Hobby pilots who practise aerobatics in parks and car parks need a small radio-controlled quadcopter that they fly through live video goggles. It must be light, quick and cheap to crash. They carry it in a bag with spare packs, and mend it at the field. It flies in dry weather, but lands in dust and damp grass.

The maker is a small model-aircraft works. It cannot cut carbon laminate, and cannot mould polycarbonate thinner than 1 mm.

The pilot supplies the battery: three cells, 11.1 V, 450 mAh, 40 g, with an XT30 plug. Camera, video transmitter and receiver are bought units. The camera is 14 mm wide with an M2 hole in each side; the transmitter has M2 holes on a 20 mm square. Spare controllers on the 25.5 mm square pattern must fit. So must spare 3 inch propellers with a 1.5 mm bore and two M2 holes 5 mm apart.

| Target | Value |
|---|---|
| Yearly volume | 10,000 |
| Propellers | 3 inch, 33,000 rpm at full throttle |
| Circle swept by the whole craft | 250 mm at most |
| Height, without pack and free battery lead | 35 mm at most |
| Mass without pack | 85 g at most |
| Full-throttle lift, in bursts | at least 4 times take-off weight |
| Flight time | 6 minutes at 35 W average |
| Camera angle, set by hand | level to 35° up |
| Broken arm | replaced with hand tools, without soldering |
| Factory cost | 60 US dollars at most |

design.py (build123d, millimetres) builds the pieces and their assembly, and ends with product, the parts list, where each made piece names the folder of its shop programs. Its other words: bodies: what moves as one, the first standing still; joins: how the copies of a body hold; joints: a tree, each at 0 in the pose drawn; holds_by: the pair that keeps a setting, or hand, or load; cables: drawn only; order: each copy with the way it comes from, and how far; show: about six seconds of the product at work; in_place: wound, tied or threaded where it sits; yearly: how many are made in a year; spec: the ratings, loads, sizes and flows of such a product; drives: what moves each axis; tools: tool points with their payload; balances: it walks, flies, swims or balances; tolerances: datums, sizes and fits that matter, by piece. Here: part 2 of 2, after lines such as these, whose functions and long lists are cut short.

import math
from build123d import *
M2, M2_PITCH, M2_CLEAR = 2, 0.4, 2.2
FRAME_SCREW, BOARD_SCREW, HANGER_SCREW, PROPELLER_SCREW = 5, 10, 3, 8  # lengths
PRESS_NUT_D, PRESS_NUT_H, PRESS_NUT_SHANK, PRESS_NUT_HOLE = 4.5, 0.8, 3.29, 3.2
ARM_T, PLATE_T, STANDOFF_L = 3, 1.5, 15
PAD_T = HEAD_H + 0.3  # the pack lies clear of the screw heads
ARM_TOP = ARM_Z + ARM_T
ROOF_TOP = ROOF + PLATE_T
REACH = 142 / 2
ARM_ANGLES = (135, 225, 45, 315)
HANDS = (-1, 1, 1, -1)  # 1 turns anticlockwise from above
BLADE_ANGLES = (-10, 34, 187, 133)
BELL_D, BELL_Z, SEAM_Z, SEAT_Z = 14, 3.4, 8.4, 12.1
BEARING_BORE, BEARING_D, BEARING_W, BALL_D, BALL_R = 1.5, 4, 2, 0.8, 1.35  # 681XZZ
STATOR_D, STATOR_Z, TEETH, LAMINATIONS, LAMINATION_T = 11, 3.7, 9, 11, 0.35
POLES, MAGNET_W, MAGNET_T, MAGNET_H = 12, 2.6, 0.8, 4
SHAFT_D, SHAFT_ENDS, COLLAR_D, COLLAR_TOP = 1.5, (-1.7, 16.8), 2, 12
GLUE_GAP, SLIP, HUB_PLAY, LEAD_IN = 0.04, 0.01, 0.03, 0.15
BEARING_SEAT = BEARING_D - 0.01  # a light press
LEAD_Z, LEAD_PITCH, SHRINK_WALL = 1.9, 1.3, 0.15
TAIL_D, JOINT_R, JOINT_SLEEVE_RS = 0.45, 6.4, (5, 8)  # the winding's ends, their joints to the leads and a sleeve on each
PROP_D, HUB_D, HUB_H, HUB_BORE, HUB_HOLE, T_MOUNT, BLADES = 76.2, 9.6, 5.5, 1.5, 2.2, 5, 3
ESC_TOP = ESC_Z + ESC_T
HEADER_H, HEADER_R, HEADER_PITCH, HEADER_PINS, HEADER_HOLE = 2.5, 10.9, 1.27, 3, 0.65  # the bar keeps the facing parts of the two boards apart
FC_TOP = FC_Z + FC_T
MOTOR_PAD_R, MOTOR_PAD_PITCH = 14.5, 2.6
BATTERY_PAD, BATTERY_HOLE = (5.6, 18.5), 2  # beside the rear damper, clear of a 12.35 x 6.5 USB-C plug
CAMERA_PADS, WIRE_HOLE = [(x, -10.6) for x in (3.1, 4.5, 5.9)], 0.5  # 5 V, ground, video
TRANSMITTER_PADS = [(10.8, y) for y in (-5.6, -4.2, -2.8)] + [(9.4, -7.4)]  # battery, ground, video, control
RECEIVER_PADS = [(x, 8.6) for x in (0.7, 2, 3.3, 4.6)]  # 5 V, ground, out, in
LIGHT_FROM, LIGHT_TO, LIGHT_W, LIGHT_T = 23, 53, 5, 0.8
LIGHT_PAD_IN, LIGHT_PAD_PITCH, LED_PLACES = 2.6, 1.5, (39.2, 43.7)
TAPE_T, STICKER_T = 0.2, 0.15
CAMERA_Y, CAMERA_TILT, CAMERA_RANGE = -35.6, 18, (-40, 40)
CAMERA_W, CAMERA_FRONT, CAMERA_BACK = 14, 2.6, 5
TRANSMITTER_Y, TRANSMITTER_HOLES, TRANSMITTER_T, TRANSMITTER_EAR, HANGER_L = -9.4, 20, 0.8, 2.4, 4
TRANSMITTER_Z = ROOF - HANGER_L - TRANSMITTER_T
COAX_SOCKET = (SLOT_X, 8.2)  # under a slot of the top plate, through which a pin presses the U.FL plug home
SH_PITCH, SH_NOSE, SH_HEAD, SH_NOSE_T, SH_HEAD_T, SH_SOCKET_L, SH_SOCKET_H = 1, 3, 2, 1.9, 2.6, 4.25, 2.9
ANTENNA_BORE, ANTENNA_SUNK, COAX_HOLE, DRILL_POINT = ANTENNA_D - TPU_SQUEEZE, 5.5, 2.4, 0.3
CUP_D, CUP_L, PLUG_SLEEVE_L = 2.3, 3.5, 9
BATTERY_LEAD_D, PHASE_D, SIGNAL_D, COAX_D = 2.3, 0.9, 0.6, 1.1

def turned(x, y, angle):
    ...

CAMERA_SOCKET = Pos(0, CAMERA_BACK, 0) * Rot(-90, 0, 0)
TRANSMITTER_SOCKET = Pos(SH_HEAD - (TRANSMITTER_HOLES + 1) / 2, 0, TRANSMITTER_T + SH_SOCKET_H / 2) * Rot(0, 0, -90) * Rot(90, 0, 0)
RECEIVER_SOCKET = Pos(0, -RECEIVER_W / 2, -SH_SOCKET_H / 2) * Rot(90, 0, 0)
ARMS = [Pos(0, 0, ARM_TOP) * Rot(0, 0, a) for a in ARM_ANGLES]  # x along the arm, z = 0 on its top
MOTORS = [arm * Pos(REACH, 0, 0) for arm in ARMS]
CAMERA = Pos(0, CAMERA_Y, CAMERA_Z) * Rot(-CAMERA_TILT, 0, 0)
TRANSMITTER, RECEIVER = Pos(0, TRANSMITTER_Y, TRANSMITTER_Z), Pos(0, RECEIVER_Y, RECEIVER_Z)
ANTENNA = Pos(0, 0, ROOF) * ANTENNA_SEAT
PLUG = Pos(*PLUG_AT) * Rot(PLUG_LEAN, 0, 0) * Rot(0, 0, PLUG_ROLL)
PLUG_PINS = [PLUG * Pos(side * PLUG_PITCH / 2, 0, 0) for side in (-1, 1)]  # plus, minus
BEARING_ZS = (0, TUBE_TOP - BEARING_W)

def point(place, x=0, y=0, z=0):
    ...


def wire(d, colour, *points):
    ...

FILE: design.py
def phase_wires(arm, k):
    """One phase of one arm: from the speed controller to the light board, and from there to the winding."""
    esc, board, pad = ESC_TOP - ARM_TOP + PHASE_D / 2, STICKER_T + LIGHT_T + PHASE_D / 2, k * LIGHT_PAD_PITCH
    inner = [(MOTOR_PAD_R, k * MOTOR_PAD_PITCH, esc), (16.4, k * 2.1, esc - 0.2), (19.5, k * 1.2, 3.8), (23, k * 1.3, board + 0.5), (LIGHT_FROM + LIGHT_PAD_IN, pad, board)]
    outer = [(LIGHT_TO - LIGHT_PAD_IN, pad, board), (54, k * 1.3, board + 0.1), (61, k * LEAD_PITCH, LEAD_Z - 0.1), (63, k * LEAD_PITCH, LEAD_Z), (REACH - JOINT_R, k * LEAD_PITCH, LEAD_Z)]
    return [wire(PHASE_D, "black", *[point(arm, *p) for p in way]) for way in (inner, outer)]


def battery_lead(side, colour, pin, *way):
    return wire(BATTERY_LEAD_D, colour, (side * BATTERY_PAD[0], BATTERY_PAD[1], ESC_TOP + BATTERY_LEAD_D / 2), *way, point(pin, z=-PLUG_SLEEVE_L), point(pin, z=-6), point(pin, z=-CUP_L))


def u_turn(centre, radius, start, end):
    """Five points on an arc between two angles."""
    return [[round(c + v, 2) for c, v in zip(centre, turned(radius, 0, start + k * (end - start) / 4))] for k in range(5)]


def camera_wire(k, colour):
    """Sags behind the camera, for its tilt."""
    (x, y), low, across = CAMERA_PADS[k], FC_TOP + SIGNAL_D / 2, (k - 1) * SH_PITCH
    return wire(SIGNAL_D, colour, *[("camera", point(CAMERA * CAMERA_SOCKET, across, 0, SH_HEAD + out)) for out in (0, 1)],
                (across + 0.7, -25.8, 8.7), (across + 3.4, -23.2, 7.8), (across + 5.4, -20.8, 10.2), (across + 5.5, -17.4, 12.7), (x + 0.3, y - 3.2, low + 0.4), (x, y, low))


def transmitter_wire(k, colour):
    """Crosses between the two boards, and turns up into the plug, which a finger reaches from the right side"""
    (x, y), low, bend = TRANSMITTER_PADS[k], FC_TOP + SIGNAL_D / 2, 1.9
    end_x, end_y, end_z = point(TRANSMITTER * TRANSMITTER_SOCKET, (0.5, -0.5, -1.5, 1.5)[k] * SH_PITCH, 0, SH_HEAD)
    turn, over_chips = [(u, end_y, z) for u, z in u_turn((end_x - 1.5, end_z - bend), bend, 270, 90)], low + 1.5
    return wire(SIGNAL_D, colour, (x, y, low), (x - 1.6, y, low + 0.7), (x - 5, y - 0.6, over_chips), (-4, end_y, over_chips), *turn, (end_x, end_y, end_z))


def receiver_wire(k, colour):
    """Bows over the rear damper, so that its plug can be drawn out"""
    (x, y), low = RECEIVER_PADS[k], FC_TOP + SIGNAL_D / 2
    end_x, end_y, end_z = point(RECEIVER * RECEIVER_SOCKET, (k - 1.5) * SH_PITCH, 0, SH_HEAD)
    return wire(SIGNAL_D, colour, (x, y, low), (x, y + 1.9, low + 1.2), (x - 0.3, y + 3.2, end_z + 0.6), ((x + end_x) / 2, y + 5.6, end_z + 2.2),
                (end_x + 0.3, end_y - 3.4, end_z + 1.2), (end_x, end_y - 1.2, end_z), (end_x, end_y, end_z))


# Battery, 7.4 to 12.6 V, 2 A in a hover, 24 A at full throttle: XT30 plug, two 18 AWG leads, capacitor, speed controller.
#   There is no fuse, as is usual on such craft. Pulling the plug isolates; the radio's arm switch and loss of signal stop the motors.
# Motors 1 to 4, 6 A each at full throttle: three half bridges each, three wires to the light board, three on to the winding.
#   A winding takes 9 A for under 0.1 s as it speeds up, too short to warm the boards or the plug.
#   No brakes or encoders: the controllers read the idle phase. The lights of each arm take 12 mA from two phases.
# Battery voltage, 0.4 A, goes up one pin header to the flight controller, and by wire to the video transmitter (0.2 A).
# 5 V, 0.3 A, from the flight controller's converter: camera (three wires), receiver (four wires). All three units are plugged.
# 3.3 V, 0.1 A, from a regulator on each board: processor, inertial sensor and display chip; the four motor controllers.
CABLES = [
    *[cable for arm in ARMS for k in (-1, 0, 1) for cable in phase_wires(arm, k)],
    battery_lead(-1, "red", PLUG_PINS[0], (-3.9, 21.3, 11.2), (-2.4, 25, 11.8), (-1.3, 32, 14), (-1.25, 39.6, 20.2), (-1.25, 45.4, 25.6), (-1.3, 50.8, 33), (-2, 52.6, 41.5)),
    battery_lead(1, "black", PLUG_PINS[1], (5.4, 21.5, 11.1), (4.5, 25.5, 11.2), (2.3, 31.5, 12.9), (1.25, 40, 20.2), (1.25, 46, 25.6), (1.25, 51.5, 32.5), (1, 53.3, 41)),
    *[camera_wire(k, colour) for k, colour in enumerate(("red", "black", "yellow"))],
    *[transmitter_wire(k, colour) for k, colour in enumerate(("red", "black", "yellow", "white"))],
    *[receiver_wire(k, colour) for k, colour in enumerate(("red", "black", "white", "yellow"))],
    wire(COAX_D, "black", (COAX_SOCKET[0], TRANSMITTER_Y + COAX_SOCKET[1] + 1.3, TRANSMITTER_Z + 2.2), (5.2, 6, 18.2), (6.4, 12, 16.4), (7.5, 17.3, 15.2), (9.6, 23, 14.4),
         (9, 29, 13.6), (5, 36, 12), (0.8, 40.5, 11.9), point(ANTENNA, z=-11), point(ANTENNA, z=-ANTENNA_SUNK)),
]


# ---- Product

def of_rotor(n, piece, each=1):
    """The copies of a piece in rotor n (1 to 4)."""
    return [f"{piece}-{(n - 1) * each + k + 1}" for k in range(each)]


def copies(piece, count, first=1):
    return [f"{piece}-{k}" for k in range(first, first + count)]


def put(names, way, travel):
    return {"put": names, "from": list(way), "travel": travel}


def thread(male, start, end):
    return {"male": male, "d": M2, "pitch": M2_PITCH, "from": list(start), "to": list(end)}


def bought_screw(length, lock, kind="pan head screw M2x{}, cross recess, JIS B 1111", finish="blackened steel"):
    return {"bought": f"{kind.format(length)}, {lock}", "material": "steel", "finish": finish,
            "grams": round(0.08 + 0.02 * length, 2), "threads": [thread(True, (0, 0, 0), (0, 0, -length))]}


def bought_hexagon(name, length, material, finish, grams):
    return {"bought": name, "material": material, "finish": finish, "grams": grams, "threads": [thread(False, (0, 0, 0), (0, 0, length))]}


def bought(name, material, finish, grams, **more):
    return {"bought": name, "material": material, "finish": finish, "grams": grams, **more}


def made(folder, material, finish, **more):
    return {"folder": folder, "material": material, "finish": finish, **more}


ROTORS = (1, 2, 3, 4)
PROPELLERS = {1: "Propeller CW-1", 2: "Propeller CCW-1", 3: "Propeller CCW-2", 4: "Propeller CW-2"}
ABOVE, BELOW = (0, 0, 1), (0, 0, -1)
CARBON = "phenolic laminate"
CARBON_LOOK, LIME, YELLOW = "#2b2b2d plastic", "#d8f51e plastic", "#e6f020 plastic"
CAMERA_UNIT = "FPV camera, 14 mm, 1/3 inch CMOS, 1200 TVL, 5 V 0.5 W"
BEARING_UNIT = "ball bearing 681XZZ, 1.5 x 4 x 2"
PLUG_UNIT = "XT30 battery plug, male, 15 A, 30 A peak"


def rotor_body(n):
    return [PROPELLERS[n], *of_rotor(n, "Propeller screw", 2), *of_rotor(n, "Bearing inner ring", 2), *of_rotor(n, "Rotor magnet", POLES),
            *[f"{piece}-{n}" for piece in ("Motor shaft", "Bell cap", "Flux ring", "Balancing putty", "Shaft washer", "Shaft clip")]]


def rotor_joins(n):
    base, cap, ring, shaft = (f"{piece}-{n}" for piece in ("Motor base", "Bell cap", "Flux ring", "Motor shaft"))
    stack, coat, winding = of_rotor(n, "Stator lamination", LAMINATIONS), f"Stator coat-{n}", f"Stator winding-{n}"
    return [*[[lamination, base, "glue"] for lamination in stack], *[[lower, upper, "glue"] for lower, upper in zip(stack, stack[1:])],
            [coat, stack[0], "glue"], [winding, coat, "tie"],
            *[[sleeve, winding, "press"] for sleeve in of_rotor(n, "Joint sleeve", 3)],  # shrunk on by heat
            *[[bearing, base, "press"] for bearing in of_rotor(n, "Bearing outer ring", 2)],
            *[[magnet, ring, "glue"] for magnet in of_rotor(n, "Rotor magnet", POLES)],
            [ring, cap, "glue"], [f"Balancing putty-{n}", cap, "glue"], [shaft, cap, "press"], [f"Shaft clip-{n}", shaft, "snap"],
            *[[f"{piece}-{n}", "Arm pair-1" if n in (1, 3) else "Arm pair-2", "glue"] for piece in ("Light sticker", "Inner tape", "Outer tape")],
            [f"Arm light board-{n}", f"Light sticker-{n}", "glue"]]


def motor_steps(n):
    outer, inner = of_rotor(n, "Bearing outer ring", 2), of_rotor(n, "Bearing inner ring", 2)
    (first, *stack), inward = of_rotor(n, "Stator lamination", LAMINATIONS), (*turned(-1, 0, ARM_ANGLES[n - 1]), 0)
    bell = [{"put": [f"Bell cap-{n}"]}, put([f"Motor shaft-{n}"], BELOW, 12), put([f"Flux ring-{n}"], BELOW, 12), put(of_rotor(n, "Rotor magnet", POLES), BELOW, 12),
            {"put": [f"Balancing putty-{n}"], "in_place": "poured"}]
    stator = [{"put": [first]}, *[put([lamination], ABOVE, 8) for lamination in stack],  # stacked and bonded on a keyed mandrel
              {"put": [f"Stator coat-{n}"], "in_place": "poured"},  # as a powder that melts on the hot stack
              {"put": [f"Stator winding-{n}"], "in_place": "wound"},
              *[put([sleeve], inward, 4) for sleeve in of_rotor(n, "Joint sleeve", 3)], put([f"Lead sleeve-{n}"], inward, 4)]
    return [{"group": f"bell {n}", "steps": bell}, {"group": f"stator {n}", "steps": stator},
            {"group": f"motor {n}", "steps": [
                {"put": [f"Motor base-{n}"]}, put([f"@stator {n}"], ABOVE, 10),
                put([outer[0], inner[0]], BELOW, 4), put([outer[1], inner[1]], ABOVE, 4),
                put([f"@bell {n}"], ABOVE, 14), put([f"Shaft washer-{n}"], BELOW, 3),
                put([f"Shaft clip-{n}"], (*turned(-1, 0, BLADE_ANGLES[n - 1]), 0), 9)]},
            put([f"@motor {n}"], ABOVE, 20), put(of_rotor(n, "Motor screw", 4), BELOW, 8)]


PLUG_AXIS, ANTENNA_AXIS, CAMERA_AXIS = (tuple(Plane(place).z_dir) for place in (PLUG, ANTENNA, CAMERA * CAMERA_SOCKET))

product = {
    "name": "3 inch FPV quadcopter drone",
    "yearly": 10000,
    "pieces": {
        "Bottom plate": made("bottom_plate", CARBON, CARBON_LOOK),
        "Top plate": made("top_plate", CARBON, CARBON_LOOK),
        "Arm pair": made("arm_pair", CARBON, CARBON_LOOK),
        "Camera plate": made("camera_plate", CARBON, CARBON_LOOK),
        "Battery pad": made("battery_pad", "rubber EPDM", "#333335 plastic"),
        "Antenna mount": made("antenna_mount", "TPU", YELLOW),
        "Receiver bracket": made("receiver_bracket", "TPU", "black plastic"),
        "Board damper": made("board_damper", "silicone", "#eef04a plastic"),
        # nylon, as the shop moulds polycarbonate no thinner than 1 mm
        "Propeller CW": made("propeller_cw", "PA6", LIME),
        "Propeller CCW": made("propeller_ccw", "PA6", LIME),
        "Motor base": made("motor_base", "aluminium 7075-T6", "aluminium"),
        "Stator lamination": made("stator_lamination", "electrical steel M270-35A", "steel"),
        "Bell cap": made("bell_cap", "aluminium 6061-T6", "aluminium"),
        "Flux ring": made("flux_ring", "free-cutting steel 11SMnPb30", "nickel"),
        "Motor shaft": made("motor_shaft", "stainless steel 420", "stainless steel"),
        "Speed controller board": made("speed_controller_board", "FR4", "black plastic"),
        "Flight controller board": made("flight_controller_board", "FR4", "black plastic"),
        "Arm light board": made("arm_light_board", "FR4", "black plastic"),
        "Stator coat": bought("insulating epoxy resin, class H, fused on 0.12 thick", "resin", "#2f8f6a plastic", 0.04),
        "Stator winding": bought("brushless motor winding 1104, 4300 KV, enamelled copper wire, 11.1 V 5 A", "copper", "copper", 0.7),
        "Rotor magnet": bought("neodymium arc magnet N48SH, 2.6 x 0.8 x 4", "neodymium", "nickel", 0.06),
        "Balancing putty": bought("balancing putty, two-part epoxy resin", "resin", "#3f6fd0 plastic", 0.002),
        "Bearing outer ring": bought(BEARING_UNIT, "steel", "steel", 0.1),
        "Bearing inner ring": bought(BEARING_UNIT, "steel", "steel", 0.03),
        "Shaft washer": bought("shim washer 1.5 x 2.6 x 0.4", "brass", "brass", 0.012),
        "Shaft clip": bought("E-clip DIN 6799 1.2", "spring steel", "blackened steel", 0.01, flexible=True),
        "Joint sleeve": bought("heat-shrink sleeve 1.2 mm, 3:1", "rubber", "black plastic", 0.002),
        "Lead sleeve": bought("heat-shrink sleeve 4 mm, thin wall", "rubber", "#e8503c plastic", 0.004),
        "Light sticker": bought("double-sided polyester tape 5 x 0.15, cut to 30", "PET", "black plastic", 0.03),
        "Inner tape": bought("cloth tape 8 mm, wound", "fabric", "#222222 fabric", 0.04),
        "Outer tape": bought("cloth tape 17 mm, wound", "fabric", "#222222 fabric", 0.08),
        "Battery band": bought("rubber band, 12 diameter x 4.6 x 0.6", "rubber EPDM", "#48484a plastic", 0.2),
        "Camera case": bought(CAMERA_UNIT, "ABS", "black plastic", 1.2,
                              threads=[thread(False, (s * CAMERA_W / 2, 0, 0), (s * (CAMERA_W / 2 - 3.2), 0, 0)) for s in (1, -1)]),
        "Camera lens": bought(CAMERA_UNIT, "ABS", "black plastic", 0.7),
        "Camera glass": bought(CAMERA_UNIT, "glass", "clear", 0.1),
        "Camera plug": bought("plug housing JST SH, 3 ways, with crimp contacts", "PA6", "white plastic", 0.03),
        "Radio plug": bought("plug housing JST SH, 4 ways, with crimp contacts", "PA6", "white plastic", 0.04),
        "Camera washer": bought("nylon washer 2.2 x 5 x 1", "PA6", "black plastic", 0.02),
        "Video transmitter": bought("video transmitter module 5.8 GHz, 25 to 200 mW, 7 to 24 V 2 W", "FR4", "black plastic", 3.2),
        "Video antenna": bought("sleeve dipole antenna 5.8 GHz with U.FL lead", "PVC", "black plastic", 0.7),
        "Receiver": bought("radio receiver module 2.4 GHz with ceramic antenna, 5 V 0.2 W", "FR4", "#8a7350 plastic", 0.5),
        "Supply capacitor": bought("electrolytic capacitor 220 uF 25 V, low ESR, 6.3 x 11", "aluminium", "black plastic", 0.5),
        "Pin header": bought(f"pin header 1x3, 1.27 mm pitch, {HEADER_H} mm bar", "brass", "black plastic", 0.04),
        "Battery plug": bought(PLUG_UNIT, "PA6", "#ffd23c plastic", 0.3, inside="#ff8a10 plastic"),
        "Plug pin": bought(PLUG_UNIT, "brass", "gold", 0.25),
        "Plug sleeve": bought("heat-shrink sleeve 4 mm", "rubber", "black rubber", 0.04),
        "Frame standoff": bought_hexagon("hexagon standoff M2 x 15, female-female, aluminium", STANDOFF_L, "aluminium", "black anodised", 0.45),
        "Transmitter standoff": bought_hexagon("hexagon standoff M2 x 4, female-female, aluminium", HANGER_L, "aluminium", "black anodised", 0.12),
        "Deck nut": {"bought": "ISO4035 M2", "finish": "blackened steel"},
        "Board nut": {"bought": "ISO10511 M2", "finish": "blackened steel"},  # run down until one thread shows, which sets the damper's squeeze
        "Press nut": bought("broaching press nut M2, knurled", "steel", "zinc steel", 0.13, threads=[thread(False, (0, 0, 0.1 - PLATE_T), (0, 0, PRESS_NUT_H))]),
        "Arm screw": bought_screw(FRAME_SCREW, "thread lock"),
        "Frame screw": bought_screw(FRAME_SCREW, "thread lock"),
        "Motor screw": bought_screw(FRAME_SCREW, "thread lock"),
        "Propeller screw": bought_screw(PROPELLER_SCREW, "nylon locking patch", "button head screw M2x{}, hexagon socket", "nickel"),
        "Camera screw": bought_screw(FRAME_SCREW, "nylon locking patch"),
        "Board screw": bought_screw(BOARD_SCREW, "thread lock"),
        "Hanger screw": bought_screw(HANGER_SCREW, "thread lock"),
        "Transmitter screw": bought_screw(HANGER_SCREW, "thread lock", "low pan head screw M2x{}, cross recess, JCIS 10-70 type 3"),
    },
    "bodies": {
        "frame": ["Bottom plate-1"],
        **{f"rotor {n}": rotor_body(n) for n in ROTORS},
        "camera": ["Camera case-1", "Camera lens-1", "Camera glass-1", "Camera plug-1", *copies("Camera washer", 2), *copies("Camera screw", 2)],
    },
    "joins": [
        *[join for n in ROTORS for join in rotor_joins(n)],
        *[[nut, "Bottom plate-1", "press"] for nut in copies("Press nut", 4)],
        *[[header, board, "solder"] for header in copies("Pin header", 4) for board in ("Speed controller board-1", "Flight controller board-1")],
        ["Supply capacitor-1", "Speed controller board-1", "solder"],
        ["Supply capacitor-1", "Speed controller board-1", "glue"],
        ["Camera plug-1", "Camera case-1", "press"], ["Radio plug-1", "Video transmitter-1", "press"], ["Radio plug-2", "Receiver-1", "press"],
        ["Battery pad-1", "Top plate-1", "glue"],
        ["Receiver bracket-1", "Top plate-1", "glue"],
        ["Receiver-1", "Receiver bracket-1", "press"],
        ["Video antenna-1", "Antenna mount-1", "press"],
        *[["Antenna mount-1", standoff, "press"] for standoff in copies("Frame standoff", 2, 3)],
        *[[f"Plug sleeve-{k}", f"Plug pin-{k}", "press"] for k in (1, 2)],  # shrunk on by heat
        *[[band, "Top plate-1", "tie"] for band in copies("Battery band", 2)],  # stretched over it
    ],
    "joints": [
        *[{"name": f"rotor {n}", "type": "hinge", "on": "frame", "moves": f"rotor {n}", "at": point(MOTORS[n - 1], z=SEAT_Z / 2), "axis": [0, 0, HANDS[n - 1]]} for n in ROTORS],
        {"name": "camera tilt", "type": "hinge", "on": "frame", "moves": "camera", "at": point(CAMERA), "axis": [-1, 0, 0],
         "range": [a - CAMERA_TILT for a in CAMERA_RANGE], "holds_by": ["Camera washer-1", "Camera plate-1"]},
    ],
    # 4300 KV is 2.2 mN m an ampere: 5 A lasting, 9 A peak; on three cells the propeller takes 6 A at 33,000 rpm
    "drives": [{"joint": f"rotor {n}", "by": [f"Stator winding-{n}", f"Flux ring-{n}"], "rated": 0.011, "peak": 0.02, "speed": 33000 * 6} for n in ROTORS],
    "tools": [{"on": "Battery pad-1", "at": [0, 0, ROOF_TOP + PAD_T], "payload_kg": 0.04}],  # the pack, which isn't supplied
    "balances": True,
    "tolerances": {
        "Bell cap": {"general": "ISO 2768-fH", "datums": [[T_MOUNT / 2, M2, SEAT_Z], [COLLAR_D / 2, 0, COLLAR_TOP - 1]],
                     "features": [{"at": [COLLAR_D / 2, 0, COLLAR_TOP - 1], "size": "H7"}]},
        "Motor shaft": {"general": "ISO 2768-fH", "features": [{"at": [COLLAR_D / 2, 0, COLLAR_TOP - 0.6], "size": "h6"},
                                                               {"at": [(SHAFT_D - SLIP) / 2, 0, BEARING_W], "size": "js5", "ra": 0.4}]},
        "Motor base": {"general": "ISO 2768-fH", "features": [{"at": [BEARING_SEAT / 2, 0, z + BEARING_W / 2], "size": "JS6"} for z in BEARING_ZS]},
    },
    "cables": CABLES,
    "order": [
        {"put": ["Bottom plate-1"]},
        put(copies("Press nut", 4), ABOVE, 5),
        put(["Arm pair-1"], BELOW, 6), put(["Arm pair-2"], BELOW, 6), put(copies("Arm screw", 4), BELOW, 8),
        *[step for n in ROTORS for step in motor_steps(n)],
        put(copies("Light sticker", 4), ABOVE, 5), put(copies("Arm light board", 4), ABOVE, 5),
        put(copies("Board screw", 4), BELOW, 14), put(copies("Deck nut", 4), ABOVE, 12),
        {"group": "controller", "steps": [
            {"put": ["Speed controller board-1"]}, put(copies("Pin header", 4), ABOVE, 5), put(["Flight controller board-1"], ABOVE, 5),
            put(copies("Board damper", 4), ABOVE, 8), put(["Supply capacitor-1"], ABOVE, 10)]},
        put(["@controller"], ABOVE, 14), put(copies("Board nut", 4), ABOVE, 6),
        {"put": copies("Inner tape", 4) + copies("Outer tape", 4), "in_place": "wound"},
        put(copies("Frame standoff", 4), ABOVE, 10), put(copies("Frame screw", 4), BELOW, 8),
        {"group": "cage", "steps": [
            {"put": ["Camera case-1", "Camera lens-1", "Camera glass-1"]}, put(["Camera plug-1"], CAMERA_AXIS, 6),
            *[put([f"Camera {piece}-{k}"], (side, 0, 0), 8) for k, side in ((1, 1), (2, -1)) for piece in ("washer", "plate", "screw")]]},
        put(["@cage"], ABOVE, 20),
        # The antenna and its mount go on and come off with the roof, so that the U.FL plug is mated on the bench and stays mated
        {"group": "roof", "steps": [
            {"put": ["Top plate-1"]}, put(["Battery pad-1"], ABOVE, 5),
            {"put": copies("Battery band", 2), "in_place": "opened"},
            put(copies("Transmitter standoff", 4), BELOW, 8), put(copies("Hanger screw", 4), ABOVE, 8),
            put(["Receiver bracket-1"], BELOW, 6), put(["Receiver-1"], (0, 1, 0), 24),
            put(["Antenna mount-1"], BELOW, 10), put(["Video antenna-1"], ANTENNA_AXIS, 12),
            put(["Video transmitter-1"], BELOW, 8), put(copies("Transmitter screw", 4), BELOW, 6)]},
        put(["@roof"], ABOVE, 15), put(copies("Frame screw", 4, 5), ABOVE, 8),
        put(["Radio plug-1"], (-1, 0, 0), 6), put(["Radio plug-2"], (0, -1, 0), 4),
        put(["Battery plug-1", *copies("Plug pin", 2)], PLUG_AXIS, 15), put(copies("Plug sleeve", 2), [-v for v in PLUG_AXIS], 10),
        put(list(PROPELLERS.values()), ABOVE, 10), put(copies("Propeller screw", 8), ABOVE, 12),
    ],
    "show": [
        {"move": {"camera tilt": -CAMERA_TILT}, "seconds": 0.7},
        {"move": {"camera tilt": CAMERA_RANGE[1] - CAMERA_TILT}, "seconds": 0.9},
        {"move": {"camera tilt": 0}, "seconds": 0.5},
        {"light": True, "move": {f"rotor {n}": 360 for n in ROTORS}, "seconds": 1.2},
        {"move": {f"rotor {n}": 3240 for n in ROTORS}, "seconds": 3, "steady": True},
    ],
    "spec": {"grams": 74.5, "volts": 11.1, "watts": 35, "run_hours": 0.1, "use": "outdoor", "rpm": 33000},
}
